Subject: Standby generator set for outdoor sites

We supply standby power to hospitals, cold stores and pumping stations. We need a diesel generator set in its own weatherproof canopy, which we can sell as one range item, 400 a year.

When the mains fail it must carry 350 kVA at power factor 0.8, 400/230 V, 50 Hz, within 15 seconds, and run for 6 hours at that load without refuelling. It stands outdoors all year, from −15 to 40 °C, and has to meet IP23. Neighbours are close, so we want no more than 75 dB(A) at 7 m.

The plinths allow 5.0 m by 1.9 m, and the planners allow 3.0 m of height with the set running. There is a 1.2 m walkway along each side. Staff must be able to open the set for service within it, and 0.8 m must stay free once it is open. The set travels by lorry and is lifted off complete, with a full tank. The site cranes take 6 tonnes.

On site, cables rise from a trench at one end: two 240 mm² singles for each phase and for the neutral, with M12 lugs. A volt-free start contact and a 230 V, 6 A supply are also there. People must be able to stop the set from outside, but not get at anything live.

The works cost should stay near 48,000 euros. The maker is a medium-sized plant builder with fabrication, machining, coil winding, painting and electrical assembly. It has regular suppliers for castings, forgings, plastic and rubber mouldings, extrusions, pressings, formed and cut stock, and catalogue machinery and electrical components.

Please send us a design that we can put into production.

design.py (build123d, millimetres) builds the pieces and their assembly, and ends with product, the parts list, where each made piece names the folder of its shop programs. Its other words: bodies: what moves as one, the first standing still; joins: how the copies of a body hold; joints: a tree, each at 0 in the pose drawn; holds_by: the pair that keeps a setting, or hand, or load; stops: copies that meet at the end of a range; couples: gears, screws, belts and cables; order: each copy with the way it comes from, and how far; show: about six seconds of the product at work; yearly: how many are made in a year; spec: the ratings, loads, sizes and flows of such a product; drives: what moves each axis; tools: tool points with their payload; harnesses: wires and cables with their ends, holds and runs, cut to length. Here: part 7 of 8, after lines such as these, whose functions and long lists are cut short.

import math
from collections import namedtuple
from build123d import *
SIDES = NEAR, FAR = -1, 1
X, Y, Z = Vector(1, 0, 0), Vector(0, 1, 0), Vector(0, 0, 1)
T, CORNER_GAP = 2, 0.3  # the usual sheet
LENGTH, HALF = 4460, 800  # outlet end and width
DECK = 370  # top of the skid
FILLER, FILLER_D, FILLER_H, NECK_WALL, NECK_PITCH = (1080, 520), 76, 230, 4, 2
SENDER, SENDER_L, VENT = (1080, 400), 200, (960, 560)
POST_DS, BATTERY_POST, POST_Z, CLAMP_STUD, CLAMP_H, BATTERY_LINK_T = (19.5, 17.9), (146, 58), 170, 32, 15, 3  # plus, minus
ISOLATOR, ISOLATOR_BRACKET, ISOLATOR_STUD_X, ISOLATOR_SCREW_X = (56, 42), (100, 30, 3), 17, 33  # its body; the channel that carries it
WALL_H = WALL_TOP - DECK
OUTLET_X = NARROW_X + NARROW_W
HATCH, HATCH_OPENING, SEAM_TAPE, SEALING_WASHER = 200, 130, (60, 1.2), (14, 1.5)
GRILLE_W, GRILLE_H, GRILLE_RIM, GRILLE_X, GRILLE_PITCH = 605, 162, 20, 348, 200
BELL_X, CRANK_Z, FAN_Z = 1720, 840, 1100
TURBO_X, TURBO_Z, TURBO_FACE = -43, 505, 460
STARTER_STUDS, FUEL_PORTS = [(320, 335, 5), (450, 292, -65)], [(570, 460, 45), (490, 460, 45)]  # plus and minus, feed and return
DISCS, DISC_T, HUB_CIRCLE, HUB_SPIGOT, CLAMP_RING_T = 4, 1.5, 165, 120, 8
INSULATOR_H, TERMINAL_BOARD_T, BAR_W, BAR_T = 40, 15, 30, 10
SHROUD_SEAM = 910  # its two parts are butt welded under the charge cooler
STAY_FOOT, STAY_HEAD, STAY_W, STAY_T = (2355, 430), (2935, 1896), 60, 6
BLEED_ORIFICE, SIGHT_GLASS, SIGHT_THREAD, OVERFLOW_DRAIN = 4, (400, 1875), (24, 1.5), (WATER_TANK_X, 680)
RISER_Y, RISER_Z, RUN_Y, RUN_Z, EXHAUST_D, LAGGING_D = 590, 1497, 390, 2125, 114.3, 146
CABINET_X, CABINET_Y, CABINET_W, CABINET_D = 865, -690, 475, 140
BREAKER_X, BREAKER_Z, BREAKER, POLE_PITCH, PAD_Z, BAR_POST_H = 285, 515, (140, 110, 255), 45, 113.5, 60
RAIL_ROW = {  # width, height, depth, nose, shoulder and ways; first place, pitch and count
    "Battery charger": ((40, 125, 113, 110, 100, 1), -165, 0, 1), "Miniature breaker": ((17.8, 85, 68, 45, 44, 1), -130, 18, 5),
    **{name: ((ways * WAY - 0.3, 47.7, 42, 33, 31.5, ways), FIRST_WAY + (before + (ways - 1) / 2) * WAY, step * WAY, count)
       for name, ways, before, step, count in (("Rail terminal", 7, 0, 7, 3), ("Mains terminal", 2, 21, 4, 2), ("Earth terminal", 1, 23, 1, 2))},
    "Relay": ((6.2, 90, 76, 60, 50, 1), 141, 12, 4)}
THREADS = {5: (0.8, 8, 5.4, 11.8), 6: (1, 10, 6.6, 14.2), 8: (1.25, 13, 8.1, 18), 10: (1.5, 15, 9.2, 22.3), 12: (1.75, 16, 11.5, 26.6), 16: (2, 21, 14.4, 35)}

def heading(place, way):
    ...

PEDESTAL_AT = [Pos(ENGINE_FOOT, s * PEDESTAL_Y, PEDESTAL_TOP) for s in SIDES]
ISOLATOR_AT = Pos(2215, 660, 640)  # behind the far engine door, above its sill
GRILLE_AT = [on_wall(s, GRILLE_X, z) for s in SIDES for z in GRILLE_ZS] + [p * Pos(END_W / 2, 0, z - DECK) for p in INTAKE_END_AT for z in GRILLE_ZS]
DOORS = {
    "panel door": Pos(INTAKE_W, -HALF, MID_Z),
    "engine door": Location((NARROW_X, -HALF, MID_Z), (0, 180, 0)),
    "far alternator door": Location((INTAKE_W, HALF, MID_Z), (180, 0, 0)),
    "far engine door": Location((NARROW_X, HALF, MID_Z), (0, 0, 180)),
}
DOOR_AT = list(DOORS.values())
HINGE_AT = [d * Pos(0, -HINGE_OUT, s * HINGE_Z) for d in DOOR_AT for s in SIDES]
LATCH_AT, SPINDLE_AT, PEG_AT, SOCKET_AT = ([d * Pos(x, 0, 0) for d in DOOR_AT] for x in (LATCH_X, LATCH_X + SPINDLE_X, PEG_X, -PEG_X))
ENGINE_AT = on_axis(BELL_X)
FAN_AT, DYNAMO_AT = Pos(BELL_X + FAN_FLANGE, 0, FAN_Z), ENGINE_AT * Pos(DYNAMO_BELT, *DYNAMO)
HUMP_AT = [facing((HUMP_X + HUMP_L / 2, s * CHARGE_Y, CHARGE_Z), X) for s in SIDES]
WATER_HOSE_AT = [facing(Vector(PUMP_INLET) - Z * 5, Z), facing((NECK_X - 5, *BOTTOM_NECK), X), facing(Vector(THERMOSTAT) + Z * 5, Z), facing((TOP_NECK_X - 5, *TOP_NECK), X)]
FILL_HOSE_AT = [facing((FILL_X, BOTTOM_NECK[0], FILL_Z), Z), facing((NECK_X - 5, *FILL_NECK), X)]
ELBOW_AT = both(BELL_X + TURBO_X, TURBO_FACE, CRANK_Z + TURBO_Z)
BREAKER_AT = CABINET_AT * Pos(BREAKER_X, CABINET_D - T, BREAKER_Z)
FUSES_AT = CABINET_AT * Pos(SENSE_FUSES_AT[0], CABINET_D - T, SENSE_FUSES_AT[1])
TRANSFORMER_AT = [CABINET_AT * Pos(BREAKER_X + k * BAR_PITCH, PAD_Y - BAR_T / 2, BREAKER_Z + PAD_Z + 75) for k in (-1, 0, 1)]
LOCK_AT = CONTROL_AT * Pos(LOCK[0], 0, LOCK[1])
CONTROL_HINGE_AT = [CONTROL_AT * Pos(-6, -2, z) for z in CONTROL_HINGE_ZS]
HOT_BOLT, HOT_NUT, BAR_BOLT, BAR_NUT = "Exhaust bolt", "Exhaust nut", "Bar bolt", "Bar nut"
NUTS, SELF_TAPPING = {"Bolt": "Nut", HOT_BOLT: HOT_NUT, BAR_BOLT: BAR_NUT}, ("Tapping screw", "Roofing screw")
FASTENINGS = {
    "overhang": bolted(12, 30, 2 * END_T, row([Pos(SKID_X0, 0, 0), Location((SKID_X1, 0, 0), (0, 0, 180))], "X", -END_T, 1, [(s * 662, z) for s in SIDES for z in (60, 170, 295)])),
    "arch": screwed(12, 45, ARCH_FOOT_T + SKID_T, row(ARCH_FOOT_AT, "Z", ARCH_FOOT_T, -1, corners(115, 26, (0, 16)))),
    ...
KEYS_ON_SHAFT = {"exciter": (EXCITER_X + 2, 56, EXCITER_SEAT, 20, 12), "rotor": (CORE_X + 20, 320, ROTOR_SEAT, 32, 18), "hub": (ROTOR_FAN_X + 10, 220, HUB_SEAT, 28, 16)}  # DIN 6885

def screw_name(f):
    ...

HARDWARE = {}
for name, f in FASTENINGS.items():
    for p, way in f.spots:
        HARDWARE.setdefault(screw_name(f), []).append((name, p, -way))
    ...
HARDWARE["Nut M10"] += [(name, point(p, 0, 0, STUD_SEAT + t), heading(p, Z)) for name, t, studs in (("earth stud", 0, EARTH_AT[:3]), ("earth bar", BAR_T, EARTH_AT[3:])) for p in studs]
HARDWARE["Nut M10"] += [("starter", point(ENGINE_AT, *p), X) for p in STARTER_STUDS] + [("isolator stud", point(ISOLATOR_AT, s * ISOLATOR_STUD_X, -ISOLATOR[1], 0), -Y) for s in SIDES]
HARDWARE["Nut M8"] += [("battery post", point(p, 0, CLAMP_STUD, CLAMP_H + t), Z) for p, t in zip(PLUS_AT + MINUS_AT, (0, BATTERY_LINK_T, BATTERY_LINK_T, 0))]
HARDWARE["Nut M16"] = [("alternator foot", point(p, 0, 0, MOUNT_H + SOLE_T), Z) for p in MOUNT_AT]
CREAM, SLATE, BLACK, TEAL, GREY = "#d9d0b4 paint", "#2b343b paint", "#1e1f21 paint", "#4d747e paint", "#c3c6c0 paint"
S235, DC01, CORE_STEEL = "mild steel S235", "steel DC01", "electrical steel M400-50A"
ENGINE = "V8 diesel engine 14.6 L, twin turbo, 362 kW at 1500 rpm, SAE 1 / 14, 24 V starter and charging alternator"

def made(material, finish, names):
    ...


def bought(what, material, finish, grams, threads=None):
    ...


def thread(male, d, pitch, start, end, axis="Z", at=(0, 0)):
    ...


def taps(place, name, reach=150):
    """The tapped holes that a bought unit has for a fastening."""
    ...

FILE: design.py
BOLT_GRADES = {  # form, grade, material, finish
    "Bolt": ("serrated hex flange bolt", "class 8.8, zinc plated, DIN 6921", "steel, class 8.8", "zinc steel"),
    HOT_BOLT: ("serrated hex flange bolt", "stainless A2-70, DIN 6921", "stainless steel 304", "stainless steel"),
    BAR_BOLT: ("hex bolt", "class 8.8, zinc plated, with captive DIN 6796 conical washer", "steel, class 8.8", "zinc steel")}


def screw_entry(f):
    if f.kind == "Roofing screw":
        return bought(f"self-tapping button screw {f.d} x {f.length} with bonded EPDM sealing washer", "steel", "zinc steel", 6, [thread(True, f.d, -1.8, -0.5, SEALING_WASHER[1] - f.length)])
    if f.kind not in BOLT_GRADES:
        return {"bought": {"Tapping screw": "TAPPING ", "Pan screw": "ISO7045 M"}[f.kind] + f"{f.d}x{f.length}"}
    grams, (form, grade, *metal) = round(0.0062 * f.d ** 2 * (f.length + 3 * f.d), 1), BOLT_GRADES[f.kind]
    return bought(f"{form} M{f.d} x {f.length}, {grade}", *metal, grams, [thread(True, f.d, THREADS[f.d][0], -1, -f.length)])


def nut_entry(kind, d):
    sort = {"Nut": (f"serrated flange nut M{d}, class 8, zinc plated, DIN 6923", "steel, class 8", "zinc steel"),
            BAR_NUT: (f"hex nut M{d}, class 8, zinc plated, with captive DIN 6796 conical washer", "steel, class 8", "zinc steel"),
            HOT_NUT: (f"all-metal flange lock nut M{d}, stainless A2, DIN 6927", "stainless steel 304", "stainless steel")}[kind]
    return bought(*sort, round(0.013 * d ** 3, 1), [thread(False, d, THREADS[d][0], 0, d)])


HINGE, LATCH = "die-cast canopy hinge 94 x 62, 180 degrees", "flush folding-lever compression latch with key cylinder"
STOP, BUFFER = "emergency stop button 22 mm, 40 mm head, twist release, 2 NC", "anti-vibration bobbin mount 100 x 60, two M16 studs"
MAIN_BREAKER, CORNER_HINGE, CABINET_LOCK, RAIN_CAP = "generator moulded-case breaker, 3 poles, 630 A 400 V 50 kA, 24 V shunt trip", "enclosure corner hinge 30", "quarter-turn cabinet lock 22", "exhaust rain cap 168"
SEALED_BEARING = "deep groove ball bearing 6316 sealed, 80 x 170 x 39, 130 kN"
BATTERY_SWITCH = "battery isolator 24 V, 300 A, 1500 A for 10 s, two M10 studs, lockable key"
ENGINE_PARTS = {  # copies, material, finish, kg each
    "Engine block": (1, "cast iron", TEAL, 440), "Crankshaft": (1, "steel", "blackened steel", 175), "Cylinder head": (8, "cast iron", TEAL, 20), "Oil filler cap": (1, "PA6", "black plastic", 0.1),
    "Injection pump": (1, "aluminium", TEAL, 28), "Near manifold": (1, "cast iron", "#7a5548 paint", 15), "Far manifold": (1, "cast iron", "#7a5548 paint", 15), "Heat shield": (2, "steel", TEAL, 2.6),
    "Near turbine": (1, "cast iron", "#7a5548 paint", 12), "Far turbine": (1, "cast iron", "#7a5548 paint", 12),
    "Near charge duct": (1, "aluminium", TEAL, 20), "Far charge duct": (1, "aluminium", TEAL, 18), "Duct sleeve": (4, "silicone", "#d8402a plastic", 0.1),
    "Pump sleeve": (1, "rubber EPDM", "#a98a62 plastic", 0.1), "Near air cleaner": (1, "steel", BLACK, 12), "Far air cleaner": (1, "steel", BLACK, 12), "Water pump": (1, "cast iron", TEAL, 34),
    "Thermostat housing": (1, "cast iron", TEAL, 4), "Oil filter": (1, "steel", "white paint", 2), "Fuel filter": (2, "steel", "white paint", 1), "Starter": (1, "steel", BLACK, 17),
    "Fuel filter head": (1, "aluminium", TEAL, 3),
    "Charging alternator": (1, "aluminium", "aluminium", 7), "Charging pulley": (1, "steel", "zinc steel", 1), "Fan pulley": (1, "cast iron", BLACK, 12),
}
PIECES = {
    **made(S235, SLATE, "Near rail, Far rail, End plate, Rib, Tank floor, Tank top, Tank bearer, Cross member, Mount boss, Pedestal, Pedestal cap, Stay lug, Drain boss, Filler neck, Sender boss, "
           "Dip pipe, Vent pipe, Pipe boss, Cable bar, Cabinet post, Intake deck, Outlet deck, Intake gusset, Outlet gusset, Battery tray, Battery strap, Isolator bracket, Arch doubler"),
    **made(S235, "steel", "Tank baffle"),
    **made(S235, CREAM, "Arch foot, Arch leg, Arch beam, Eye boss, Bond boss"),
    **made(DC01, CREAM, "Near intake panel, Far intake panel, Near narrow panel, Far narrow panel, Near outlet panel, Far outlet panel, Sill, Header, Near post, Far post, Intake end panel, "
           "Outlet end panel, Bulkhead side, Bulkhead head, Intake roof, Middle roof, Radiator roof, Outlet roof, Roof screen, Roof hatch, Window door, Door, Door stiffener"),
    **made("foam", "#232221 plastic", "Rail lining, Narrow lining, Roof lining, Window lining, Door lining, Latch lining, Radiator side seal, Radiator cross seal, Shroud seal"),
    **made("felt", "#232221 plastic", "Outlet lining, End lining, Exhaust lining, Hatch lining"),  # glass-fibre mat, which bears the exhaust's heat
    **made("rubber EPDM", "black rubber", "Window gasket, Hatch gasket"),
    **made("PP", "#2c2d2f plastic", "Grille, Grille hood"),
    **made("ASA", "#26282a plastic", "Window frame"),
    **made("ASA", "#55585c plastic", "Stop dish"),
    **made("stainless steel 304", "stainless steel", "Earth stud, Silencer bush, Radiator bush"),
    **made(S235, "blackened steel", "Door peg"),
    **made("structural steel S355", "zinc steel", "Latch cam"),
    **made(S235, "zinc steel", "Lock cam, Outlet screen, Radiator pad, Top pipe, Bottom pipe, Fill pipe, Fill branch, Fill tab"),
    **made("brass C260", "brass", "Water bead, Fill bead"),
    **made("steel C45", "steel", "Rotor shaft, Drive hub, Clamp ring"),
    **made("alloy steel 42CrMo4", "steel", "Coil support"),
    **made("spring steel", "blackened steel", "Drive disc"),
    **made(CORE_STEEL, "steel", "Rotor core, Stator core, Exciter rotor core, Exciter stator core"),
    **made("copper winding", "copper", "Field coil, Stator winding, Exciter winding, Exciter field coil"),
    **made("insulation winding", "#d9cfa8 plastic", "Pole insulation"),
    **made("copper ETP", "copper", "Damper bar, Damper plate, Earth tab, Battery link"),
    **made("copper ETP", "tin", "Terminal link, Straight bar, Cranked bar, Straight load bar, Cranked load bar, Long load bar, Neutral bar, Earth bar"),
    **made("aluminium A356", "aluminium", "Rotor fan, Near charge tank, Far charge tank"),
    **made("G10 laminate", "#b9c48a plastic", "Rectifier disc, Lead disc, Terminal plate"),
    **made("aluminium 6063-T6", "aluminium", "Coil wedge"),
    **made("aluminium 5052-H32", "aluminium", "Diode plate, Gland plate, Load plate, Floor gland plate, Tank divider, Inlet hood"),
    **made("cast iron", BLACK, "Adaptor, End shield"),
    **made(S235, BLACK, "Frame bar, Frame ring, Near frame shell, Far frame shell, Cradle, Lifting lug, Sole, Saddle, Saddle skirt, Radiator side, Hose nipple, Stay, Stay arm"),
    **made("aluminium 5052-H32", BLACK, "Top tank, Bottom tank, Tank end"),
    **made("aluminium 6061-T6", BLACK, "Water neck, Top neck, Fill neck, Radiator neck, Tank nipple, Overflow spigot"),
    **made(DC01, BLACK, "Cowl, Cowl end, Terminal box, Terminal box lid, Air guide, Near belt guard, Far belt guard, Shroud, Lower shroud, Shroud ring"),
    **made("cast iron", "#a59a94 paint", "Exhaust elbow"),  # the whole exhaust has silicone paint for 600 C
    **made("mica sheet", "#6d6a62 plastic", "Turbine gasket, Riser gasket, Bellows gasket"),
    **made(S235, "#8f8d8a paint", "Near riser, Far riser, Riser flange, Bellows flange"),
    **made(S235, "#4a4643 paint", "Silencer inlet, Silencer shell, Silencer end, Silencer baffle, Silencer bracket, Sliding bracket, Tail pipe"),
    **made(DC01, GREY, "Power box, Power cover, Breaker recess, Control box, Control door"),
    **made("PC-ABS V0", "#3d4145 plastic", "Controller bezel, Controller back"),
    **made("silicone", "#d5d6d0 plastic", "Keypad"),
    **made("FR4", "green plastic", "Controller board, Regulator board"),
    **{name: bought(ENGINE, material, finish, kg * 1000) for name, (_, material, finish, kg) in ENGINE_PARTS.items()},  # its mass is shared out by estimate
    "Fan belt": bought("cogged V-belt BX, 17 x 11, inside length 1080", "rubber", "black rubber", 210),
    "Charging belt": bought("cogged V-belt BX, 17 x 11, inside length 1030", "rubber", "black rubber", 200),
    "Engine mount": bought("rubber-in-steel engine mount 186 x 176, 600 kg", "steel", BLACK, 6000, taps(PEDESTAL_AT[0], "engine foot")),
    "Buffer rubber": bought(BUFFER, "rubber, 55 shore a", "black rubber", 457),
    "Buffer plate": bought(BUFFER, "zinc steel", "zinc steel", 313, [thread(True, 16, 2, 0, -45)]),
    "Drain plug": bought("screw plug M24 x 1.5, DIN 910, with copper ring", "steel", "zinc steel", 105, [thread(True, 24, 1.5, 0, -12)]),
    "Fuel cap": bought("fuel filler screw cap 76", "PA6", "black plastic", 110, [thread(False, FILLER_D, NECK_PITCH, 0, -16)]),
    "Radiator cap": bought("radiator pressure cap 60, 0.7 bar, with vacuum valve", "PA6-GF30", "black plastic", 150, [thread(False, 60, 2, 0, -16)]),
    "Level sender": bought(f"fuel level sender {SENDER_L} long, M42, 10 to 180 ohm", "PA6", "black plastic", 250, [thread(True, 42, 2, 0, -16)]),
    "Battery": bought("lead-acid starter battery 12 V 110 Ah, 353 x 175 x 190", "PP", "black plastic", 26000),
    **{f"{pole} clamp": bought(f"battery post clamp, {pole.lower()}, with M8 stud", "brass", "zinc steel", 95, [thread(True, 8, 1.25, CLAMP_H, CLAMP_H + 18, at=(0, CLAMP_STUD))]) for pole in ("Plus", "Minus")},
    "Plus boot": bought("clip-on insulating cover for a battery clamp, red", "PVC", "red plastic", 25),
    "Minus boot": bought("clip-on insulating cover for a battery clamp, black", "PVC", "black plastic", 25),
    "Link boot": bought("clip-on insulating cover for two linked battery clamps", "PVC", "black plastic", 50),
    "Battery isolator": bought(BATTERY_SWITCH, "PA6-GF30", "black plastic", 260,
                               taps(ISOLATOR_AT, "isolator") + [thread(True, 10, 1.5, -ISOLATOR[1], -ISOLATOR[1] - 22, "Y", (s * ISOLATOR_STUD_X, 0)) for s in SIDES]),
    "Isolator key": bought(BATTERY_SWITCH, "PA6-GF30", "red plastic", 20),
    "Eye bolt": bought("lifting eye bolt M36 to DIN 580, 4600 kg", "forged steel C15E", "zinc steel", 2395, [thread(True, 36, 4, -54, 0)]),
    "Emergency stop body": bought(STOP, "pa6", "black plastic", 14, [thread(True, 22, 1.5, -13, -0.5)]),
    "Emergency stop head": bought(STOP, "pa6", "red plastic", 14),
    "Emergency stop contacts": bought("contact block 2 NC on a 22 mm fixing collar", "pa6", "grey plastic", 32, [thread(False, 22, 1.5, -13, -2)]),
    "Hinge wall leaf": bought(HINGE, "zinc", "#33373b paint", 150, taps(HINGE_AT[0], "hinge to wall")),
    "Hinge door leaf": bought(HINGE, "zinc", "#33373b paint", 240, taps(HINGE_AT[0], "hinge to door")),
    "Latch housing": bought(LATCH, "PA6-GF30", "#26282a plastic", 220, taps(LATCH_AT[0], "latch")),
    "Latch spindle": bought(LATCH, "steel", "zinc steel", 55, taps(SPINDLE_AT[0], "cam")),
    "Latch handle": bought(LATCH, "zinc", "#2a2c2f paint", 115),
    "Door socket": bought("door holder socket 30 x 50 with M6 insert", "rubber EPDM", "black rubber", 50, taps(SOCKET_AT[0], "socket")),
    "Door seal": bought("self-adhesive EPDM sponge strip, hollow D section 22 x 17, 35 N/m at 30%, 5.3 m", "foam", "black rubber", 260),
    "Cabinet seal": bought("self-adhesive EPDM sponge edge strip, L section 5 x 8, 1.9 m", "foam", "black rubber", 20),
    "Seam tape": bought("butyl roof seam tape 60 x 1.2 with aluminium facing, 1.6 m", "rubber", CREAM, 160),
    "Pane edging": bought("self-adhesive EPDM glazing strip 4 x 2, 0.92 m", "rubber EPDM", "black rubber", 8),
    "Window pane": bought("toughened glass 268 x 190 x 4", "glass", "clear", 510),
    **{f"{name.capitalize()} key": bought(f"parallel key DIN 6885 A {w} x {h} x {length}", "steel C45", "steel", round(0.0076 * w * h * length)) for name, (_, length, _, w, h) in KEYS_ON_SHAFT.items()},
    "Bearing inner ring": bought(SEALED_BEARING, "bearing steel 100Cr6 ring and rolling elements, cage", "ground steel", 1728),
    "Bearing outer ring": bought(SEALED_BEARING, "bearing steel 100Cr6", "ground steel", 1872),
    "Preload washer": bought("multi-turn wave spring for a 170 bore, 150 inside, 12 high, 800 N at 6", "spring steel", "blackened steel", 100),
    **{f"{name} diode": bought(f"stud diode 70 A 1200 V, {pole} to M8 stud", "copper", "zinc steel", 20, [thread(True, 8, 1.25, 0, -10)]) for name, pole in (("Forward", "cathode"), ("Reverse", "anode"))},
    **{name: bought(f"hexagon stand-off insulator {high}, two M8 inserts", "BMC", "#9c2f24 plastic", grams, [thread(False, 8, 1.25, 0, 16), thread(False, 8, 1.25, high, high - 16)])
       for name, high, grams in (("Insulator", INSULATOR_H, 85), ("Bar insulator", BAR_POST_H, 135))},
    "Cable gland": bought("cable gland M32 x 1.5, clamps 13 to 21", "PA6", "black plastic", 32, [thread(True, 32, 1.5, 0, -11)]),
    "Gland nut": bought("gland lock nut M32 x 1.5", "PA6", "black plastic", 5, [thread(False, 32, 1.5, -T, -T - 6)]),
    "Small gland": bought("cable gland M16 x 1.5, clamps 4 to 8", "PA6", "black plastic", 7, [thread(True, 16, 1.5, 0, -11)]),
    "Small gland nut": bought("gland lock nut M16 x 1.5", "PA6", "black plastic", 1.2, [thread(False, 16, 1.5, -T, -T - 6)]),
    "Cable clip": bought("self-adhesive cable clip 7", "PA6", "black plastic", 1.4),
    "Standoff": {"bought": "STANDOFF M3x12"},
    "Clinch nut": {"bought": "CLINCH M6"},
    "Weld nut": bought("hexagon weld nut M8, DIN 929", "mild steel", "steel", 5.3, [thread(False, 8, 1.25, 0, 6.5)]),
    "Fan": bought("axial pusher fan 915, 8 blades, 14 kW at 1500 rpm", "PA6-GF30", "black plastic", 9000),
    "Fan guard": bought("wire fan guard half for a 915 fan", "steel", BLACK, 5500),
    "Radiator core": bought("brazed aluminium radiator core 1106 x 1180 x 130, with 6 mm header plates for welded tanks", "aluminium", BLACK, 48000),
    "Sight glass": bought("coolant sight glass M24 x 1.5 with sealing ring, 130 C", "aluminium", "aluminium", 18, [thread(True, *SIGHT_THREAD, 0, -8)]),
    "Charge cooler core": bought("brazed aluminium charge-air core 1108 x 696 x 90", "aluminium", "aluminium", 24000),
    "Hump hose": bought("silicone hump hose 114 x 220", "silicone", "#d8402a plastic", 700),
    "Water hose": bought("coolant hose 63 x 100", "rubber EPDM", "black rubber", 160),
    "Fill hose": bought("coolant hose 30 x 100", "rubber EPDM", "black rubber", 60),
    "Charge clamp": bought("T-bolt hose clamp 122 to 130", "stainless steel", "stainless steel", 120),
    "Water clamp": bought("worm-drive hose clamp 60 to 80", "stainless steel", "stainless steel", 35),
    "Fill clamp": bought("worm-drive hose clamp 32 to 50", "stainless steel", "stainless steel", 22),
    "Near lagging": bought("glass-fibre exhaust jacket 114 x 1500, right-hand", "felt", "#a09d97 paint", 2200),
    "Far lagging": bought("glass-fibre exhaust jacket 114 x 1500, left-hand", "felt", "#a09d97 paint", 2200),
    "Silencer packing": bought("basalt-wool silencer plug 396 x 182 in stainless wire mesh, 120 kg/m3, 750 C", "felt", "#8a8468 paint", 2700),
    "Inlet lagging": bought("mineral-wool half pipe section 114 x 240, 43 thick, foil faced", "felt", "#a09d97 paint", 350),
    "Exhaust bellows": bought("flanged exhaust bellows DN100 x 225", "stainless steel 304", "stainless steel", 4200),
    "Rain cap collar": bought(RAIN_CAP, "steel", "zinc steel", 420),
    "Rain cap flap": bought(RAIN_CAP, "steel", "zinc steel", 450),
    "Edge strip": bought("EPDM edge strip, U section 7 x 5 for 2 mm sheet, 0.7 m", "rubber EPDM", "black rubber", 20),
    "Tie bridge": bought("weld-on cable tie bridge 30 x 8", "steel", GREY, 2),
    "Blind grommet": bought("blind grommet for a 50 mm hole", "rubber", "#55585c plastic", 18),
    "Site grommet": bought("oval four-way cable entry grommet for a 100 x 30 slot, IP54", "rubber EPDM", "black rubber", 18),
    "Loom grommet": bought("open grommet for a 66 hole in 4 mm sheet", "rubber EPDM", "black rubber", 8),
    "Sense fuses": bought("fuse holder, 3 poles, with 10 x 38 gG fuses 2 A 500 V 100 kA", "PA6-GF30 V0", "light grey plastic", 170, taps(FUSES_AT, "sense fuses")),
    "Jacket heater": bought("engine coolant heater 230 V 1000 W with thermostat and thermal cut-out", "aluminium", "aluminium", 1100),
    "Loom fuse": bought("blade fuse 10 A 32 V in a sealed holder with adhesive foot", "PA6", "black plastic", 14),
    "Starter boot": bought("rubber boot for an M10 starter stud with three leads", "rubber", "black rubber", 10),
    "Charging boot": bought("slit rubber boot for a charging alternator's plus terminal", "rubber", "black rubber", 4),
    "Varistor": bought("disc varistor 25 mm, 420 V, with leads", "epoxy", "#2f5fa8 plastic", 14),
    "Main breaker": bought(MAIN_BREAKER, "BMC", "dark grey plastic", 3650, taps(BREAKER_AT, "bar") + taps(BREAKER_AT, "breaker")),
    "Breaker toggle": bought(MAIN_BREAKER, "BMC", "light grey plastic", 25),
    "Current transformer": bought("bar-mounted current transformer 600/5 A, 10 VA", "PC V0 with iron and copper", "black plastic", 351, taps(TRANSFORMER_AT[1], "transformer", 50)),
    "Cabinet hinge box leaf": bought(CORNER_HINGE, "zinc", BLACK, 70),
    "Cabinet hinge door leaf": bought(CORNER_HINGE, "zinc", BLACK, 40, taps(CONTROL_HINGE_AT[0], "hinge to lid")),
    "Lock body": bought(CABINET_LOCK, "zinc", BLACK, 60, [thread(True, 22, 1.5, 0, 20, "Y")]),
    "Lock spindle": bought(CABINET_LOCK, "zinc", BLACK, 30, taps(LOCK_AT, "lock cam")),
    "Buzzer": bought("panel buzzer 22 mm, 24 V 0.5 W", "PA6", "black plastic", 20, [thread(True, 22, 1.5, 0, 20, "Y")]),
    "Panel nut": bought("panel nut M22 x 1.5", "steel", "zinc steel", 10, [thread(False, 22, 1.5, T, T + 5, "Y")]),
    "Display": bought("graphic LCD module 132 x 64, 5 V 0.4 W", "glass", "#7d8a6e plastic", 45),
    "DIN rail": bought("DIN rail 35 x 7.5 x 400, slotted", "steel", "zinc steel", 130),
    "Battery charger": bought("rail battery charger 230 V in, 24 V 5 A 120 W", "PA6-GF30 V0", "light grey plastic", 432),
    "Miniature breaker": bought("miniature circuit breaker, 1 pole, C6, 230 V", "PA6-GF30 V0", "light grey plastic", 67),
    "Rail terminal": bought("feed-through terminal strip for hat rail, 7 ways, 4 mm2, 32 A", "PA6-GF30 V0", "light grey plastic", 63),
    "Mains terminal": bought("feed-through terminal strip for hat rail, 2 ways, 4 mm2, 32 A", "PA6-GF30 V0", "light grey plastic", 18),
    "Earth terminal": bought("protective earth terminal, 6 mm2, with a metal foot that grips the hat rail", "PA6-GF30 V0", "#8fb82e plastic", 20),
    "Relay": bought("slim relay for hat rail, 24 V coil, 6 A", "PA6-GF30 V0", "light grey plastic", 29),
    **{screw_name(f): screw_entry(f) for f in FASTENINGS.values()},
    **{f"{kind} M{d}": nut_entry(kind, d) for kind in NUTS.values() for d in THREADS if f"{kind} M{d}" in HARDWARE},
}
PIECES["Engine block"]["threads"] = taps(ENGINE_AT, "bell", 300) + taps(ENGINE_AT, "belt guard", 1200)
PIECES["Crankshaft"]["threads"] = taps(ENGINE_AT, "flywheel", 300)
PIECES["Near turbine"]["threads"] = PIECES["Far turbine"]["threads"] = taps(ELBOW_AT[0], "turbo")
PIECES["Fan pulley"]["threads"] = taps(FAN_AT, "fan")
PIECES["Starter"]["threads"] = [thread(True, 10, 1.5, x, x + 20, "X", at) for x, *at in STARTER_STUDS]


# ---------------------------------------------------------------- bodies, joins and the order of assembly

def some(name, count, first=1):
    return [f"{name}-{k}" for k in range(first, first + count)]


def hardware(name, where=lambda p: True):
    """The screws and nuts of a fastening: copy, seat, and the way it comes from."""
    return [(f"{size}-{k}", p, way) for size, items in HARDWARE.items() for k, (of, p, way) in enumerate(items, 1) if of == name and where(p)]


def screws_of(*names, where=lambda p: True):
    return [copy for name in names for copy, _, _ in hardware(name, where)]


def near(place, reach):
    return lambda p: (p - place.position).length < reach


def put(what, way=Z, travel=2600):
    return {"put": [what] if isinstance(what, str) else what, "from": [round(v, 6) for v in way], "travel": travel}


def led(what, *moves):
    return {"put": [what] if isinstance(what, str) else what, "path": [list(m) for m in moves]}


def wound(what, how="wound"):
    """For coils; also for belts, which are laid over slackened pulleys, and for strips laid round an edge"""
    return {"put": [what], "in_place": how}


def group(name, first, *steps):
    return {"group": name, "steps": [{"put": [first] if isinstance(first, str) else first}, *steps]}


AISLE_Y, AISLE_X = HALF - 72, 72  # a hand's way along the inside of the walls

def way_out(name, p, way):
    """The moves by which a screw or nut, drawn off its seat to p, gets clear of what surrounds it."""
    side = math.copysign(1, p.Y)
    if name in ("adaptor", "bell", "flywheel"):  # through the adaptor's nearest window
        window = math.pi / 3 * round(3 / math.pi * math.atan2(p.Z - CRANK_Z, p.Y))
        return [X * ((1530 if name == "adaptor" else 1615) - p.X), Vector(0, 380 * math.cos(window) - p.Y, CRANK_Z + 380 * math.sin(window) - p.Z)]
    if name == "starter":  # past the fuel filters
        return [Z * -90 * (p.Z < CRANK_Z), Y * 250]
    if name == "battery strap":
        return [Y * -110] * (way.Z < 0)
    if p.Z < DECK and way.Z < 0:  # from under the skid's flanges
        return [Z * -40]
    if name.startswith(("wall", "bulkhead", "socket", "silencer", "end seam", "hinge to wall")):  # out of the panels' folds
        x = OUTLET_X - AISLE_X if OUTLET_X - AISLE_X < p.X < OUTLET_X else min(max(p.X, AISLE_X), LENGTH - AISLE_X)
        return [X * (x - p.X), Y * side * min(AISLE_Y - abs(p.Y), 0)]
    aside = {"stay": X * -70, "fill tab": X * -70, "lug": Z * -40, "box lid nut": Y * side * -40, "cover nut": X * math.copysign(40, CABINET_X + CABINET_W / 2 - p.X), "fan guard": Z * math.copysign(140, p.Z - FAN_Z),
             "riser": X * math.copysign(40, p.X - BELL_X - TURBO_X), **dict.fromkeys(("bellows in", "bellows out"), Z * math.copysign(40, p.Z - RUN_Z))}
    return [aside[name]] if name in aside else []


def fasten(*names, where=lambda p: True):
    """Screws first, then nuts; those that take the same way go in together, those round an elbow one by one."""
    steps = []
    for name in names:
        f, batches = FASTENINGS.get(name), {}
        for copy, p, way in hardware(name, where):
            nut = "nut" in copy.lower()
            first = way * (30 if not f else f.length - f.grip + 1 if nut else f.length + 1)
            moves = tuple(tuple(round(v, 3) for v in m) for m in (first, *way_out(name, p + first, way)) if m.length)
            batches.setdefault((nut, p.Y > 0, name == "turbo" and copy, moves), []).append(copy)
        steps += [led(batch, *key[-1]) for key, batch in sorted(batches.items())]
    return steps


def joined(how, firsts, seconds):
    """Joins each of the first copies to its share of the second."""
    firsts, seconds = ([c] if isinstance(c, str) else c for c in (firsts, seconds))
    count = max(len(firsts), len(seconds))
    return [[firsts[k * len(firsts) // count], seconds[k * len(seconds) // count], how] for k in range(count)]


def handed(name):
    return [f"Near {name}-1", f"Far {name}-1"]


RAILS, SHELLS, OUTWARD = handed("rail"), handed("frame shell"), (-Y, Y)
LEAVES, DOOR_LININGS = ["Window door-1", *some("Door", 3)], ["Window lining-1", *some("Door lining", 3)]
JAMBS = [f"{side} {name} panel-1" for side in ("Near", "Far") for name in ("intake", "narrow")]
ROOFS = ["Intake roof-1", "Middle roof-1", "Radiator roof-1", "Outlet roof-1"]
WATER_TANKS = ["Top tank-1", "Bottom tank-1"]
GRILLE_PANELS = [*handed("intake panel"), *some("Intake end panel", 2)]
DIODES = some("Forward diode", 3) + some("Reverse diode", 3)
ENGINE_COPIES = [copy for name, (count, *_) in ENGINE_PARTS.items() for copy in some(name, count)]
RAIL_DEVICES = [copy for name, (*_, count) in RAIL_ROW.items() for copy in some(name, count)]
CONTROLLER_COPIES = ["Controller bezel-1", "Keypad-1", "Display-1", "Controller board-1", "Controller back-1"]


def at_door(k):
    return near(DOOR_AT[k - 1] * Pos(150, 0, 0), 950)


def door_body(k):
    window = ["Window frame-1", "Window pane-1", "Pane edging-1", "Window gasket-1", *screws_of("window")] if k == 1 else []
    return [LEAVES[k - 1], DOOR_LININGS[k - 1], *(f"{n}-{k}" for n in ("Door stiffener", "Door seal", "Latch lining", "Latch housing", "Door peg", "Bond boss")), *some("Hinge door leaf", 2, 2 * k - 1),
            *screws_of("hinge to door", "latch", "peg", "door bond", where=at_door(k)), *window]


def door_steps(k, name):
    out, here = heading(DOOR_AT[k - 1], -Y), at_door(k)
    window = [put("Window gasket-1", out, 50), put("Window pane-1", out, 50), wound("Pane edging-1"), put("Window frame-1", out, 50), *fasten("window")] if k == 1 else []
    return [group(name, LEAVES[k - 1], put([f"Door stiffener-{k}", f"Bond boss-{k}"], -out, 100), *window, put([f"Latch {part}-{k}" for part in ("housing", "spindle", "handle")], out, 100), put(f"Door peg-{k}", out, 50),
                  *(put([f"Hinge wall leaf-{n}", f"Hinge door leaf-{n}"], out, 50) for n in (2 * k - 1, 2 * k)), *fasten("latch", "peg", "hinge to door", where=here),
                  put([DOOR_LININGS[k - 1], f"Latch lining-{k}"], -out, 100), put(f"Door seal-{k}", -out, 100)),
            put("@" + name, out, 200), put(f"Latch cam-{k}", -out, 10), *fasten("hinge to wall", "cam", "wall bond", "door bond", where=here)]


def grille_steps(k):
    inward = heading(GRILLE_AT[8 * k], Y)
    here = lambda p: any(near(g, GRILLE_W / 2)(p) for g in GRILLE_AT[8 * k:8 * k + 8])
    return [group(f"intake {k + 1}", GRILLE_PANELS[k], *[put(f"Bond boss-{5 + 2 * k}", inward, 100)] * (k < 2), put(some("Grille", 8, 8 * k + 1), -inward, 50), put(some("Grille hood", 8, 8 * k + 1), inward, 100), *fasten("grille", where=here)),
            put(f"@intake {k + 1}", -inward, 300)]


def lined(panel, linings, inward):
    name = panel[:-2].lower() + " " + panel[-1]
    return [group(name, panel, put(linings, inward, 100)), put("@" + name, -inward, 300)]


def hose_group(kind, k, way):
    return group(f"{kind.lower()} hose {k}", f"{kind} hose-{k}", put(f"{'Charge' if kind == 'Hump' else kind} clamp-{2 * k - 1}", -way, 60), put(f"{'Charge' if kind == 'Hump' else kind} clamp-{2 * k}", way, 60))


LATCHES, LEVERS = ({name: name.replace("door", part) for name in DOORS} for part in ("latch", "lever"))
BODIES = {
    "frame": ["Near rail-1"],
    "rotor": ["Crankshaft-1", "Rotor shaft-1", "Rotor key-1", "Hub key-1", "Exciter key-1", "Rotor core-1", *some("Field coil", 4), *some("Damper bar", 16), *some("Damper plate", 8), *some("Coil support", 8), "Rotor fan-1",
              "Drive hub-1", *some("Drive disc", DISCS), "Clamp ring-1", "Bearing inner ring-1", "Exciter rotor core-1", "Exciter winding-1", "Lead disc-1", "Rectifier disc-1", *DIODES,
              *some("Pole insulation", 4), *some("Coil wedge", 8), *some("Diode plate", 2), "Varistor-1", *screws_of("flywheel", "hub", "rectifier", "diode plate")],
    "fan": ["Fan pulley-1", "Fan-1", *screws_of("fan")],
    "charging rotor": ["Charging pulley-1"],
    **{name: door_body(k) for k, name in enumerate(DOORS, 1)},
    **{latch: [f"Latch spindle-{k}", f"Latch cam-{k}", *screws_of("cam", where=at_door(k))] for k, latch in enumerate(LATCHES.values(), 1)},
    **{lever: [f"Latch handle-{k}"] for k, lever in enumerate(LEVERS.values(), 1)},
    "stop button": ["Emergency stop head-1"],
    "cabinet door": ["Control door-1", "Cabinet seal-1", "Tie bridge-1", *some("Cabinet hinge door leaf", 2), "Lock body-1", "Buzzer-1", *some("Panel nut", 2), *CONTROLLER_COPIES, *screws_of("hinge to lid", "bezel", "controller")],
    "cabinet lock": ["Lock spindle-1", "Lock cam-1", *screws_of("lock cam")],
    "breaker toggle": ["Breaker toggle-1"],
    "battery isolator": ["Isolator key-1"],
    "rain cap": ["Rain cap flap-1"],
}

JOINS = [
    # Skid: MIG fillets, the tank's seams tight
    *joined("weld", "Tank floor-1", RAILS + some("End plate", 2) + some("Tank baffle", 2) + some("Tank bearer", 3)),
    *joined("weld", "Tank top-1", RAILS + some("End plate", 2) + ["Filler neck-1", "Sender boss-1", "Battery tray-1", *some("Pipe boss", 3), *some("Tank baffle", 2)]),
    *joined("weld", some("Pipe boss", 3), [*some("Dip pipe", 2), "Vent pipe-1"]),
    *joined("weld", "Cable bar-1", some("Cross member", 2)),
    *joined("weld", "Cabinet post-1", "Cross member-1"),
    *(j for rail in RAILS for j in joined("weld", rail, some("End plate", 2) + some("Cross member", 4) + some("Tank baffle", 2) + some("Tank bearer", 3))),
    *joined("weld", some("Rib", 8), RAILS * 4),
    *joined("weld", some("Arch doubler", 2) * 3, RAILS + some("Rib", 4, 3)),
    *joined("clamp", some("Plus clamp", 2) + some("Minus clamp", 2), some("Battery", 2) * 2),
    *joined("clamp", ["Plus boot-1", "Minus boot-1", "Link boot-1", "Link boot-1"], ["Plus clamp-1", "Minus clamp-2", "Minus clamp-1", "Plus clamp-2"]),
    *joined("weld", some("Mount boss", 6), ["Cross member-1", "Cross member-2", "Cross member-4"]),
    *joined("weld", "Cross member-3", some("Pedestal", 2) + some("Stay lug", 2)),
    *joined("weld", some("Pedestal cap", 2), some("Pedestal", 2)),
    *joined("weld", "Near rail-1", ["Drain boss-1", "Earth stud-1"]),
    *joined("weld", "Far rail-1", [*some("Drain boss", 3, 2), *some("Hose nipple", 3), "Isolator bracket-1"]),
    *joined("weld", "Cross member-2", ["Earth stud-2", *screws_of("cabinet heel nut")]),
    *joined("weld", "Cross member-3", screws_of("heater nut")),
    *(j for end, plate in (("Intake", "End plate-3"), ("Outlet", "End plate-4")) for j in
      joined("weld", plate, [f"{end} deck-1", *some(f"{end} gusset", 2)]) + joined("weld", f"{end} deck-1", some(f"{end} gusset", 2))),
    *joined("weld", some("Arch leg", 2), some("Arch foot", 2)),
    *joined("weld", "Arch beam-1", some("Arch leg", 2) + some("Eye boss", 2)),
    # Canopy: the foam is self-adhesive
    *joined("weld", some("Door stiffener", 4), LEAVES),
    *joined("weld", some("Bond boss", 8), LEAVES + JAMBS),
    *joined("glue", DOOR_LININGS + some("Latch lining", 4) + some("Door seal", 4), LEAVES * 3),
    *joined("glue", ["Window gasket-1", "Pane edging-1"], [LEAVES[0], "Window pane-1"]),
    *joined("glue", some("Rail lining", 4), some("Sill", 2) + some("Header", 2)),
    *joined("glue", some("Narrow lining", 2) + some("Outlet lining", 2) + some("End lining", 2), handed("narrow panel") + handed("outlet panel") + some("Outlet end panel", 2)),
    *joined("glue", some("Roof lining", 4), ROOFS[:2]),
    *joined("glue", ["Exhaust lining-1", *some("Hatch lining", 2)], ROOFS[2]),
    *joined("glue", some("Seam tape", 3) * 2, ROOFS[:3] + ROOFS[1:]),
    *joined("glue", "Hatch gasket-1", "Roof hatch-1"),
    *joined("press", ROOFS[2], screws_of("hatch nut")),
    *joined("glue", some("Radiator side seal", 2), some("Radiator side", 2)),
    *joined("glue", some("Radiator cross seal", 2) + some("Shroud seal", 2), WATER_TANKS * 2),
    *joined("press", "Rotor shaft-1", ["Rotor core-1", "Rotor fan-1", "Drive hub-1", "Exciter rotor core-1", "Bearing inner ring-1", "Lead disc-1"]),
    *joined("glue", "Rotor core-1", some("Pole insulation", 4) + some("Field coil", 4) + some("Coil support", 8)),
    *joined("glue", "Varistor-1", "Rectifier disc-1"),
    *joined("glue", some("Coil wedge", 8), some("Field coil", 4) * 2),
    *joined("solder", some("Damper bar", 16) * 2, some("Damper plate", 8)),  # silver-brazed with a torch
    *joined("glue", ["Exciter winding-1", "Stator winding-1"], ["Exciter rotor core-1", "Stator core-1"]),
    *joined("glue", "Exciter stator core-1", some("Exciter field coil", 8)),
    *(j for other in ("Stator core-1", "Frame ring-1", "Frame ring-2") for j in joined("weld", other, some("Frame bar", 6))),
    *(j for shell in SHELLS for j in joined("weld", shell, some("Frame ring", 2) + some("Cradle", 2) + some("Saddle", 2) + ["Frame bar-1", "Frame bar-4"])),
    *joined("weld", SHELLS, ["Frame bar-2", "Frame bar-3", "Lifting lug-2", "Lifting lug-4", "Frame bar-5", "Frame bar-6", "Lifting lug-1", "Lifting lug-3"]),
    *joined("weld", ["Frame ring-2", "Sole-2"], ["Air guide-1", "Earth stud-3"]),
    *joined("weld", some("Sole", 2), some("Cradle", 2)),
    *joined("weld", some("Saddle skirt", 2) * 2, some("Saddle", 2)),
    *joined("weld", "Cowl-1", "Cowl end-1"),
    *joined("glue", "Edge strip-1", "Terminal box-1"),
    *joined("press", "Terminal box-1", screws_of("box lid nut") + some("Standoff", 4)),
    # Cooling pack: core and tanks are one TIG weldment, which stands on the bottom tank's bolts and grows upward in the sides' slots
    *joined("weld", "Radiator core-1", WATER_TANKS + some("Tank end", 4)),
    *joined("weld", WATER_TANKS, some("Tank end", 4)),
    *joined("weld", "Top tank-1", ["Tank divider-1", "Inlet hood-1", "Top neck-1", "Fill neck-1", "Radiator neck-1", "Tank nipple-1"]),
    *joined("weld", "Tank divider-1", ["Inlet hood-1", *some("Tank end", 2)]),
    *joined("weld", "Radiator neck-1", "Overflow spigot-1"),
    *joined("weld", "Bottom tank-1", ["Water neck-1", "Tank nipple-2"]),
    *joined("weld", some("Stay arm", 2), some("Radiator side", 2)),
    *joined("weld", "Charge cooler core-1", handed("charge tank")),
    *joined("weld", ["Shroud-1", "Shroud-1", "Lower shroud-1"], ["Lower shroud-1", "Shroud ring-1", "Shroud ring-1"]),
    *(["Shroud-1" if p.Z > SHROUD_SEAM else "Lower shroud-1", nut, "press"] for name in ("fan guard nut", "fill tab nut") for nut, p, _ in hardware(name)),
    *joined("weld", "Bottom pipe-1", "Fill branch-1"),
    *joined("weld", "Fill pipe-1", some("Fill tab", 2)),
    *joined("solder", some("Water bead", 4) + some("Fill bead", 3),  # brazed with a torch
            ["Bottom pipe-1", "Bottom pipe-1", "Top pipe-1", "Top pipe-1", "Fill branch-1", "Fill pipe-1", "Fill pipe-1"]),
    *joined("clamp", some("Charge clamp", 4) + some("Water clamp", 8) + some("Fill clamp", 4), some("Hump hose", 2) + some("Water hose", 4) + some("Fill hose", 2)),
    *joined("press", some("Hump hose", 2) + some("Water hose", 4) + some("Fill hose", 2),  # pushed on by hand, then squeezed by their clamps
            ["Near charge duct-1", "Near charge tank-1", "Far charge duct-1", "Far charge tank-1", "Water pump-1", "Bottom pipe-1", "Bottom pipe-1", "Water neck-1",
             "Thermostat housing-1", "Top pipe-1", "Top pipe-1", "Top neck-1", "Fill branch-1", "Fill pipe-1", "Fill pipe-1", "Fill neck-1"]),
    # Exhaust
    *joined("weld", some("Riser flange", 2) + some("Bellows flange", 4), handed("riser") * 2 + some("Silencer inlet", 2)),
    *joined("weld", "Silencer shell-1", [*some("Silencer end", 2), *some("Silencer baffle", 4), *some("Silencer inlet", 2), "Silencer bracket-1", "Sliding bracket-1", "Tail pipe-1"]),
    *joined("glue", some("Inlet lagging", 4), some("Silencer inlet", 2) * 2),  # with silicate cement
    *joined("clamp", "Rain cap collar-1", "Tail pipe-1"),
    # Cabinet
    *joined("press", "Power box-1", screws_of("cover nut")),
    *joined("weld", "Power cover-1", "Breaker recess-1"),
    *joined("weld", some("Tie bridge", 2), ["Control door-1", "Control box-1"]),
    *joined("weld", "Power box-1", [*some("Tie bridge", 2, 3), *some("Earth stud", 2, 4)]),
    *joined("snap", ["Blind grommet-1", "Site grommet-1", *some("Loom grommet", 2)], "Power box-1"),
    *joined("glue", "Cabinet seal-1", "Control door-1"),
    *joined("glue", "Loom fuse-1", "Starter-1"),
    *joined("clamp", ["Starter boot-1", "Charging boot-1"], ["Starter-1", "Charging alternator-1"]),
    *joined("press", "Control box-1", screws_of("hinge to box nut")),
    *joined("snap", RAIL_DEVICES, "DIN rail-1"),
    *joined("solder", "Display-1", "Controller board-1"),
    *joined("glue", some("Cable clip", 4), ["Near rail-1", "Cross member-2"]),
]

SKID_STEPS = [
    {"put": ["Tank floor-1"]}, put(some("Tank baffle", 2)), put(some("Tank bearer", 3), -Z, 100), *(put(r, way, 400) for r, way in zip(RAILS, OUTWARD)), put(some("Rib", 8), X, 2400),
    *(led(c, Z * -60, way * 200) for c, way in zip(some("Arch doubler", 2), OUTWARD)), put("End plate-1", -X, 100), put("End plate-2", X, 100),
    put("Tank top-1"), put(["Filler neck-1", "Sender boss-1", "Battery tray-1", *some("Pipe boss", 3)]), put(["Vent pipe-1", *some("Dip pipe", 2)]), put(["Drain boss-1", "Earth stud-1", *some("Hose nipple", 2)], -Y, 300),
    led(some("Drain boss", 3, 2), Y * 40, Z * -100),
    *(group(f"cross member {k}", f"Cross member-{k}", put(under, -Z, 100))
      for k, under in enumerate((some("Mount boss", 2), some("Mount boss", 2, 3) + screws_of("cabinet heel nut"), screws_of("heater nut"), some("Mount boss", 2, 5)), 1)),
    *(put(f"@cross member {k}") for k in range(1, 5)), put([*some("Pedestal", 2), *some("Stay lug", 2), "Cable bar-1", "Cabinet post-1", "Earth stud-2", "Hose nipple-3", "Isolator bracket-1"]), put(some("Pedestal cap", 2)),
    *(step for end, plate, way in (("Intake", "End plate-3", -X), ("Outlet", "End plate-4", X)) for step in
      (group(f"{end.lower()} overhang", f"{end} deck-1", put(some(f"{end} gusset", 2), -Z, 400), put(plate, -way, 100)), put(f"@{end.lower()} overhang", way, 200))),
    *fasten("overhang"), put("Drain plug-1", -Y, 200), led(some("Drain plug", 3, 2), Y * 40, Z * -100), put(["Fuel cap-1", "Level sender-1", "Jacket heater-1", "Load plate-2"]), *fasten("heater", "deck plate"),
    *(put([f"Buffer rubber-{k}", f"Buffer plate-{k}", f"Buffer plate-{k + 4}"]) for k in range(1, 5)), put(some("Engine mount", 2) + some("Radiator pad", 2)), *fasten("engine mount"),
    put("Battery-1"), put("Battery-2"), put("Battery strap-1"), *fasten("battery strap"), put(some("Plus clamp", 2) + some("Minus clamp", 2)), put("Battery link-1"), *fasten("battery post"),
    led("Battery isolator-1", Y * -20, Z * 200), put("Isolator key-1", Y, 200), *fasten("isolator", "isolator stud"),
]
ALTERNATOR_STEPS = [
    group("pole wheel", "Rotor core-1", put(some("Damper bar", 16) + some("Coil support", 8), X, 500), put(some("Damper plate", 4), -X, 50), put(some("Damper plate", 4, 5), X, 50), *(wound(c) for c in some("Pole insulation", 4) + some("Field coil", 4)),
          put(some("Coil wedge", 8), X, 400)),
    group("exciter armature", "Exciter rotor core-1", wound("Exciter winding-1")),
    group("exciter field", "Exciter stator core-1", *(wound(c) for c in some("Exciter field coil", 8))),
    group("rotor", "Rotor shaft-1", put(["Rotor key-1", "Hub key-1"], Z, 100), put("@pole wheel", -X, 1000), put("Lead disc-1", -X, 500), put("Rotor fan-1", X, 400), put("Drive hub-1", X, 300),
          *(put(c, X, 50) for c in [*some("Drive disc", DISCS), "Clamp ring-1"]), *fasten("hub"), put(["Bearing inner ring-1", "Bearing outer ring-1"], -X, 300)),
    group("end shield", "End shield-1", put("Preload washer-1", X, 100)),
    group("rectifier", "Rectifier disc-1", put(some("Diode plate", 2), -X, 50), put([*DIODES, "Varistor-1"], -X, 50), *fasten("diode plate")),
    group("cowl", "Cowl-1", put("Cowl end-1", -X, 50)),
    group("terminal plate", "Terminal plate-1", put(some("Terminal link", 4), Z, 50), *fasten("link foot", "link")),
    group("terminal box", "Terminal box-1", wound("Edge strip-1", "opened"), *fasten("box lid nut"), put(some("Standoff", 4), -X, 30), put("Regulator board-1", X, 30), *fasten("regulator"), put(some("Insulator", 4), Z, 500),
          *fasten("board post"), put("@terminal plate", Z, 500), *fasten("terminal board"), put("Gland plate-1", -Y, 50), *fasten("gland plate"), put(some("Cable gland", 8), -Y, 50)),
    group("alternator", "Stator core-1", put(some("Frame bar", 6), X, 900), put("Frame ring-1", -X, 100), put("Frame ring-2", X, 100), *(put(c, way, 400) for c, way in zip(SHELLS, OUTWARD)),
          put(some("Cradle", 2), -Z, 400), put(some("Sole", 2), -Z, 100), led("Earth stud-3", Z * 20, Y * 100), put(some("Saddle", 2) + some("Lifting lug", 4), Z, 300), put(some("Saddle skirt", 2), Z, 300),
          wound("Stator winding-1"), put("Air guide-1", X, 100), put("@rotor", X, 1500), put("@end shield", -X, 400),
          *fasten("end shield"), put("Adaptor-1", X, 500), *fasten("adaptor"), led("Exciter key-1", Z * 20, X * -200), put("@exciter armature", -X, 300), put("@exciter field", -X, 300),
          put("@rectifier", -X, 50), *fasten("exciter", "rectifier"), put("@terminal box", Z, 300), *fasten("terminal box"), put("@cowl", -X, 400), *fasten("cowl")),
    group("power unit", ENGINE_COPIES, put("@alternator", -X, 400), *fasten("bell", "flywheel"), *(put(c, way, 600) for c, way in zip(some("Outlet screen", 2), OUTWARD)),
          *fasten("screen"), *(wound(c) for c in ["Charging belt-1", *some("Fan belt", 2)]), put("Fan-1", X, 200), *fasten("fan")),
    put("@power unit"), *fasten("engine foot", "alternator foot", "starter"), put("Loom fuse-1", Y, 400), led(["Plus boot-1", "Minus boot-1", "Link boot-1"], Z * 45, X * -120, Y * 400),
    led("Starter boot-1", X * 28, Y * 400), wound("Charging boot-1", "opened"),
]
COOLING_STEPS = [
    *(hose_group(kind, k, heading(p, Z)) for kind, places in (("Hump", HUMP_AT), ("Water", WATER_HOSE_AT), ("Fill", FILL_HOSE_AT)) for k, p in enumerate(places, 1)),
    group("bottom pipe", "Bottom pipe-1", put("Fill branch-1", Z, 300), put(["Water bead-1", "Fill bead-1"], Z, 30), put("Water bead-2", X, 30),
          put("@fill hose 1", Z, 300), put("@water hose 1", Z, 300), put("@water hose 2", X, 300)),
    led("@bottom pipe", Z * -50, Y * -500), group("fill pipe", "Fill pipe-1", put([*some("Fill tab", 2), "Fill bead-3"], X, 50), put("Fill bead-2", -Z, 30)), put("@fill pipe", Z, 60),
    group("top pipe", "Top pipe-1", put("Water bead-3", -Z, 30), put("Water bead-4", X, 30)),
    put("@fill hose 2", X, 100), put("@water hose 3"), put("@top pipe"), put("@water hose 4", X, 100),
    put("@hump hose 1", X, 400), put("@hump hose 2", X, 400),
    group("charge cooler", "Charge cooler core-1", *(put(c, way, 200) for c, way in zip(handed("charge tank"), OUTWARD))),
    group("shroud", "Shroud-1", put("Lower shroud-1", -Z, 100), put("Shroud ring-1", X, 300), *fasten("fan guard nut", "fill tab nut"), put("@charge cooler", X, 500), *fasten("charge tank")),
    group("divider", "Tank divider-1", put("Inlet hood-1", Z, 100)),
    group("top tank", "Top tank-1", put("Radiator neck-1", Z, 200), put("Overflow spigot-1", Y, 50), put("@divider", -Z, 200), *(put(c, way, 100) for c, way in zip(some("Tank end", 2), OUTWARD)),
          put(["Top neck-1", "Fill neck-1", "Tank nipple-1"], -X, 100)),
    group("bottom tank", "Bottom tank-1", *(put(c, way, 100) for c, way in zip(some("Tank end", 2, 3), OUTWARD)), put(["Water neck-1", "Tank nipple-2"], -X, 100)),
    *(group(f"radiator side {k}", f"Radiator side-{k}", put(f"Stay arm-{k}", -X, 100)) for k in (1, 2)),
    group("cooling pack", "Radiator core-1", put("@top tank", Z, 200), put("@bottom tank", -Z, 200),
          *(step for k, way in enumerate(OUTWARD) for step in (put(f"@radiator side {k + 1}", way, 200), put(f"Radiator bush-{k + 1}", way, 100))), *fasten("bottom tank", "top tank"),
          put("Radiator cap-1", Z, 100), put(["Sight glass-1", *some("Shroud seal", 2)], -X, 100), put("@shroud", -X, 600), *fasten("shroud"),
          *(put(c, X, 100) for c in some("Radiator side seal", 2) + some("Radiator cross seal", 2))),
    put("@cooling pack", X, 1800), *fasten("radiator foot", "fill tab"),
    {**led("Fan guard-2", Z * -65, Y * 1400), "turn": {"at": list(FAN_AT.position), "axis": [1, 0, 0], "angle": 180}}, led("Fan guard-1", Z * -65, Y * 1400), *fasten("fan guard"),
    *(put(c, way, 900) for c, way in zip(handed("belt guard"), OUTWARD)), *fasten("belt guard", "guard seam"),
    put(some("Stay", 2), Vector(STAY_HEAD[0] - STAY_FOOT[0], 0, STAY_HEAD[1] - STAY_FOOT[1]).normalized(), 2200), *fasten("stay"),
]
CABINET_STEPS = [
    group("controller", "Controller board-1", put(["Display-1", "Keypad-1"], -Y, 50), put("Controller bezel-1", -Y, 50), put("Controller back-1", Y, 50), *fasten("controller")),
    group("control door", "Control door-1", put(["Tie bridge-1", "Cabinet seal-1"], Y, 30), put("@controller", -Y, 100), put(["Lock body-1", "Lock spindle-1"], -Y, 100), put("Buzzer-1", -Y, 100), put(some("Panel nut", 2), Y, 60), put("Lock cam-1", Y, 60),
          *(put([f"Cabinet hinge box leaf-{k}", f"Cabinet hinge door leaf-{k}"], -Y, 100) for k in (1, 2)), *fasten("bezel", "hinge to lid", "lock cam")),
    group("control box", "Control box-1", put("Tie bridge-2", -Y, 200)),
    group("cabinet", "Power box-1", put(some("Earth stud", 2, 4), -Y, 200), led(some("Tie bridge", 2, 3), X * -60, Y * -200), *fasten("cover nut"), put("Load plate-1", -X, 30), *fasten("load plate"),
          put("Blind grommet-1", X, 30), put("Site grommet-1", Z, 30), put(["Cable gland-9", *some("Small gland", 3)], Y, 50), put("Gland nut-1", -Y, 200),
          led(some("Small gland nut", 3), Y * -30, X * -40, Y * -200), led("Floor gland plate-1", Z * 30, Y * -200), *fasten("floor plate"), led(some("Cable gland", 8, 10), Z * 30, Y * -200),
          put("Earth bar-1", -Y, 200), *fasten("earth bar", "earth lug"),
          put(["Main breaker-1", "Breaker toggle-1"], -Y, 200), put([*some("Bar insulator", 2), "Sense fuses-1"], -Y, 200),
          *fasten("breaker", "neutral post", "sense fuses"), put(["Straight bar-1", "Straight load bar-1", *some("Cranked bar", 2), "Cranked load bar-1", "Long load bar-1", "Neutral bar-1"], -Y, 200), *fasten("bar", "neutral bar", "lug", "neutral link"),
          led(some("Current transformer", 3), Z * 255, Y * -200), led(some("Bar insulator", 3, 3), Z * 225, Y * -200), put(some("Earth tab", 3), Y, 50), put("@control box", Z, 100),
          *fasten("transformer", "load post", "load bar", "earth tab", "control box", "hinge to box nut"), led(some("Loom grommet", 2), Z * 30, Y * -200),
          put("DIN rail-1", -Y, 200), *fasten("din rail"), *(put(c, -Y, 200) for c in RAIL_DEVICES), led("@control door", X * -20, Y * -200), *fasten("hinge to box")),
    put(some("Cable clip", 4), Z, 20), led("@cabinet", Z * 15, Y * -600), *fasten("cabinet foot", "cabinet heel", "cabinet post", "earth stud"),
    group("power cover", "Power cover-1", put("Breaker recess-1", Y, 50)), put("@power cover", -Y, 300), *fasten("cover"), put("Terminal box lid-1"), *fasten("box lid"),
]
CANOPY_STEPS = [
    *(put(c, way, 400) for name in ("Turbine gasket", "Exhaust elbow") for c, way in zip(some(name, 2), OUTWARD)), *fasten("turbo"), put(some("Riser gasket", 2)),
    *(step for k, riser in enumerate(handed("riser"), 1) for step in (group(f"riser {k}", riser, put(f"Riser flange-{k}", -Z, 50), put(f"Bellows flange-{k}", X, 50)), put(f"@riser {k}"))),
    *fasten("riser"), put(some("Exhaust bellows", 2)), put(some("Bellows gasket", 2)), *fasten("bellows in"), *(wound(c, "tied") for c in handed("lagging")),
    group("arch", "Arch beam-1", put(some("Eye boss", 2), Z, 200), put(some("Arch leg", 2), -Z, 100), put(some("Arch foot", 2), -Z, 100)), put("@arch"), *fasten("arch"),
    *(step for k, way in enumerate(OUTWARD) for step in lined(handed("narrow panel")[k], f"Bond boss-{6 + 2 * k}", -way)),
    put(some("Bulkhead side", 2), X, 1200), put("Bulkhead head-1", X, 1200), *fasten("bulkhead side", "bulkhead head", "bulkhead foot"),
    group("silencer", "Silencer shell-1", *(put(c, way, 800) for c, way in zip(some("Silencer baffle", 4) + some("Silencer packing", 2) + some("Silencer end", 2), 4 * [*OUTWARD])), put("Tail pipe-1", Z, 400),
          put([*some("Silencer inlet", 2), "Silencer bracket-1", "Sliding bracket-1"], -X, 300), put(some("Bellows flange", 2, 3), -X, 50), put(some("Inlet lagging", 2), Z, 200), put(some("Inlet lagging", 2, 3), -Z, 200)),
    put("@silencer", X, 1600), put(some("Bellows gasket", 2, 3)), led(some("Silencer bush", 2), X * 12, Y * 200), *fasten("silencer", "silencer slide", "bellows out"),
    group("near post", "Near post-1", put("Stop dish-1", -Y, 100), *fasten("stop dish"), put(["Emergency stop body-1", "Emergency stop head-1"], -Y, 100), put("Emergency stop contacts-1", Y, 100)),
    *(step for k, way in enumerate(OUTWARD) for step in
      (*lined(f"Sill-{k + 1}", f"Rail lining-{k + 1}", -way), put(("@near post", "Far post-1")[k], way, 300), *grille_steps(k), *lined(f"Header-{k + 1}", f"Rail lining-{k + 3}", -way),
       put(handed("outlet panel")[k], way, 300), put(some("Door socket", 2, 2 * k + 1), way, 60))),
    *grille_steps(2), *grille_steps(3), *(put(c, X, 300) for c in some("Outlet end panel", 2)), *fasten("wall foot", "wall seam", "end seam", "socket"),
    *(led([f"Narrow lining-{k}", f"Outlet lining-{k}"], way * -52, Z * WALL_H) for k, way in enumerate(OUTWARD, 1)), led(some("End lining", 2), X * -52, Z * WALL_H),
    *(step for k, name in enumerate(DOORS, 1) for step in door_steps(k, name)),
    group("hatch", "Roof hatch-1", put("Hatch gasket-1", -Z, 50)),
    group("roof", ROOFS[0], *(put(c, X, 100) for c in ROOFS[1:]), *fasten("roof seam", "hatch nut"), put([*some("Roof lining", 4), "Exhaust lining-1", *some("Hatch lining", 2)], -Z, 100),
          put(["Roof screen-1", *some("Seam tape", 3)], Z, 100), put("@hatch", Z, 100), *fasten("roof screen", "hatch")),
    put("@roof", Z, 300), put(some("Eye bolt", 2), Z, 300), put(["Rain cap collar-1", "Rain cap flap-1"], Z, 300), *fasten("roof", "rain cap"),
]


# ---------------------------------------------------------------- wiring

# 400 V, 600 A: stator leads, terminal links, two cables for each phase and for the neutral, main breaker, current transformers, load bars.
# Excitation: the regulator feeds the exciter's field from L2; the exciter's armature feeds the main field through six diodes.
# The sensing wires are fused where they leave the breaker's live side.
# Earth: one link joins the neutral bar to the earth bar, which stands on bare studs of the cabinet. Earth bar and alternator are bonded to the skid, the doors to the walls.
# 230 V, 6 A from the site: mains terminals, miniature breaker 1, battery charger and jacket heater. The earth cores of supply and heater
# end in terminals that grip the rail, and a wire bonds these to the earth bar.
# 24 V: batteries, isolator in their minus lead, starter, 10 A fuse, engine harness, its socket, engine loom; miniature breaker 2 feeds the controller,
# whose relays work fuel, starter, shunt trip and alarm. The stop button breaks the feed of the fuel and starter relays.
# The starter's solenoid and the senders of oil pressure and coolant heat return through the engine's block.
# The three lugs on the starter's plus stud have heat-shrink sleeves over their barrels, which stand out of its boot.
# CRANK works the starter's own pilot relay and FUEL the engine's own governor; both come with the engine and aren't drawn

PHASES, LUG_T, EARTH_CABLE = ("N", "L1", "L2", "L3"), 4, "50 mm2 flex green-yellow"
BACK_LUGS = (0, 3, 5, 7)  # the output cables that end on the backs of the cabinet's bars

# Free lengths of each harness, in the order of its runs
LENGTHS = {
    **{f"Stator lead {k}": [length] for k, length in enumerate((525, 440, 375, 330, 335, 405, 485, 640), 1)},
    **{f"Exciter lead {k}": [100] for k in range(1, 7)}, **{f"Bond of {name}": [360] for name in DOORS},
    "Main field": [125, 83, 83, 83, 83, 72, 26, 29, 125, 90, 39, 41],
    **{f"Output {k} {PHASES[k // 2]}": [235 if k in BACK_LUGS else 250, 243 if k == 1 else 240] for k in range(8)},
    "Battery +24V": [825], "Battery minus": [220], "Battery 0V": [505], "Fuel feed": [660], "Fuel return": [655], "Charging lead": [705],
    "Regulator": [310, 415, 90, 90, 410, 470],
    "Panel loom": [57, 70, 80, 56, 65, 65, 115, 180, 310, 47, 52, 47, 42, 75, 42, 270, 37, 122, 122, 80, 85, 80, 95, 95, 90, 105, 90, 80, 90, 75, 80, 75, 80, 70, 75, 80, 120],
    "Stop cable": [415, 310, 465, 285, 230, 310, 375, 375, 160],
    "Level cable": [395, 310, 465, 330, 395, 415],
    "Engine loom": [660, 740, 365],
    "Engine harness": [220, 130, 210, 260, 155, 220, 270, 225, 145, 205, 185, 245, 285], "Fuse lead": [140],
    "Heater cable": [380, 310, 425, 535, 455, 465, 285, 330], "Bond of cabinet door": [195], "Varistor FIELD+": [65], "Varistor FIELD-": [65],
    "Oil drain": [740], "Heater feed": [535], "Heater return": [480], "Bleed line": [980], "Coolant drain": [445], "Overflow": [470, 585, 465, 465, 375],
    "Meter loom": [230, 235, 160, 215, 105, 135, 125, 180, 260, 350], "Sense taps": [60, 235, 285, 335],
    "Frame bond": [255], "Earth bond": [435, 310], "Neutral link": [133], "Rail bond": [540, 320, 320, 115],
    "Site cables": [620, 375, 365, 405, 365, 350, 400, 360, 335, 390],
}


def end(on, by, at, out, **more):
    return {"on": on, "by": by, "at": list(at), "out": list(out), **more}


def lug(name, k, out, under_nut=False, lift=0):
    """A ring lug on bolt k of a fastening, under its head or its nut; it is lifted where it lies on another."""
    bolt, seat, way = [h for h in hardware(name) if "nut" not in h[0].lower()][k]
    up = way * (-1 if under_nut else 1)
    return end(bolt, f"ring M{FASTENINGS[name].d}", seat + up * (FASTENINGS[name].grip * under_nut + lift), out, row=list(up))


def dressed(first, last, *points):
    """A run that the fitter bends along a smooth curve through the points."""
    curve = Edge.make_spline([Vector(p) for p in points])
    return {"via": [first, round(curve.length), *([round(v) for v in curve @ (k / 24)] for k in range(1, 24)), last], "dressed": True}
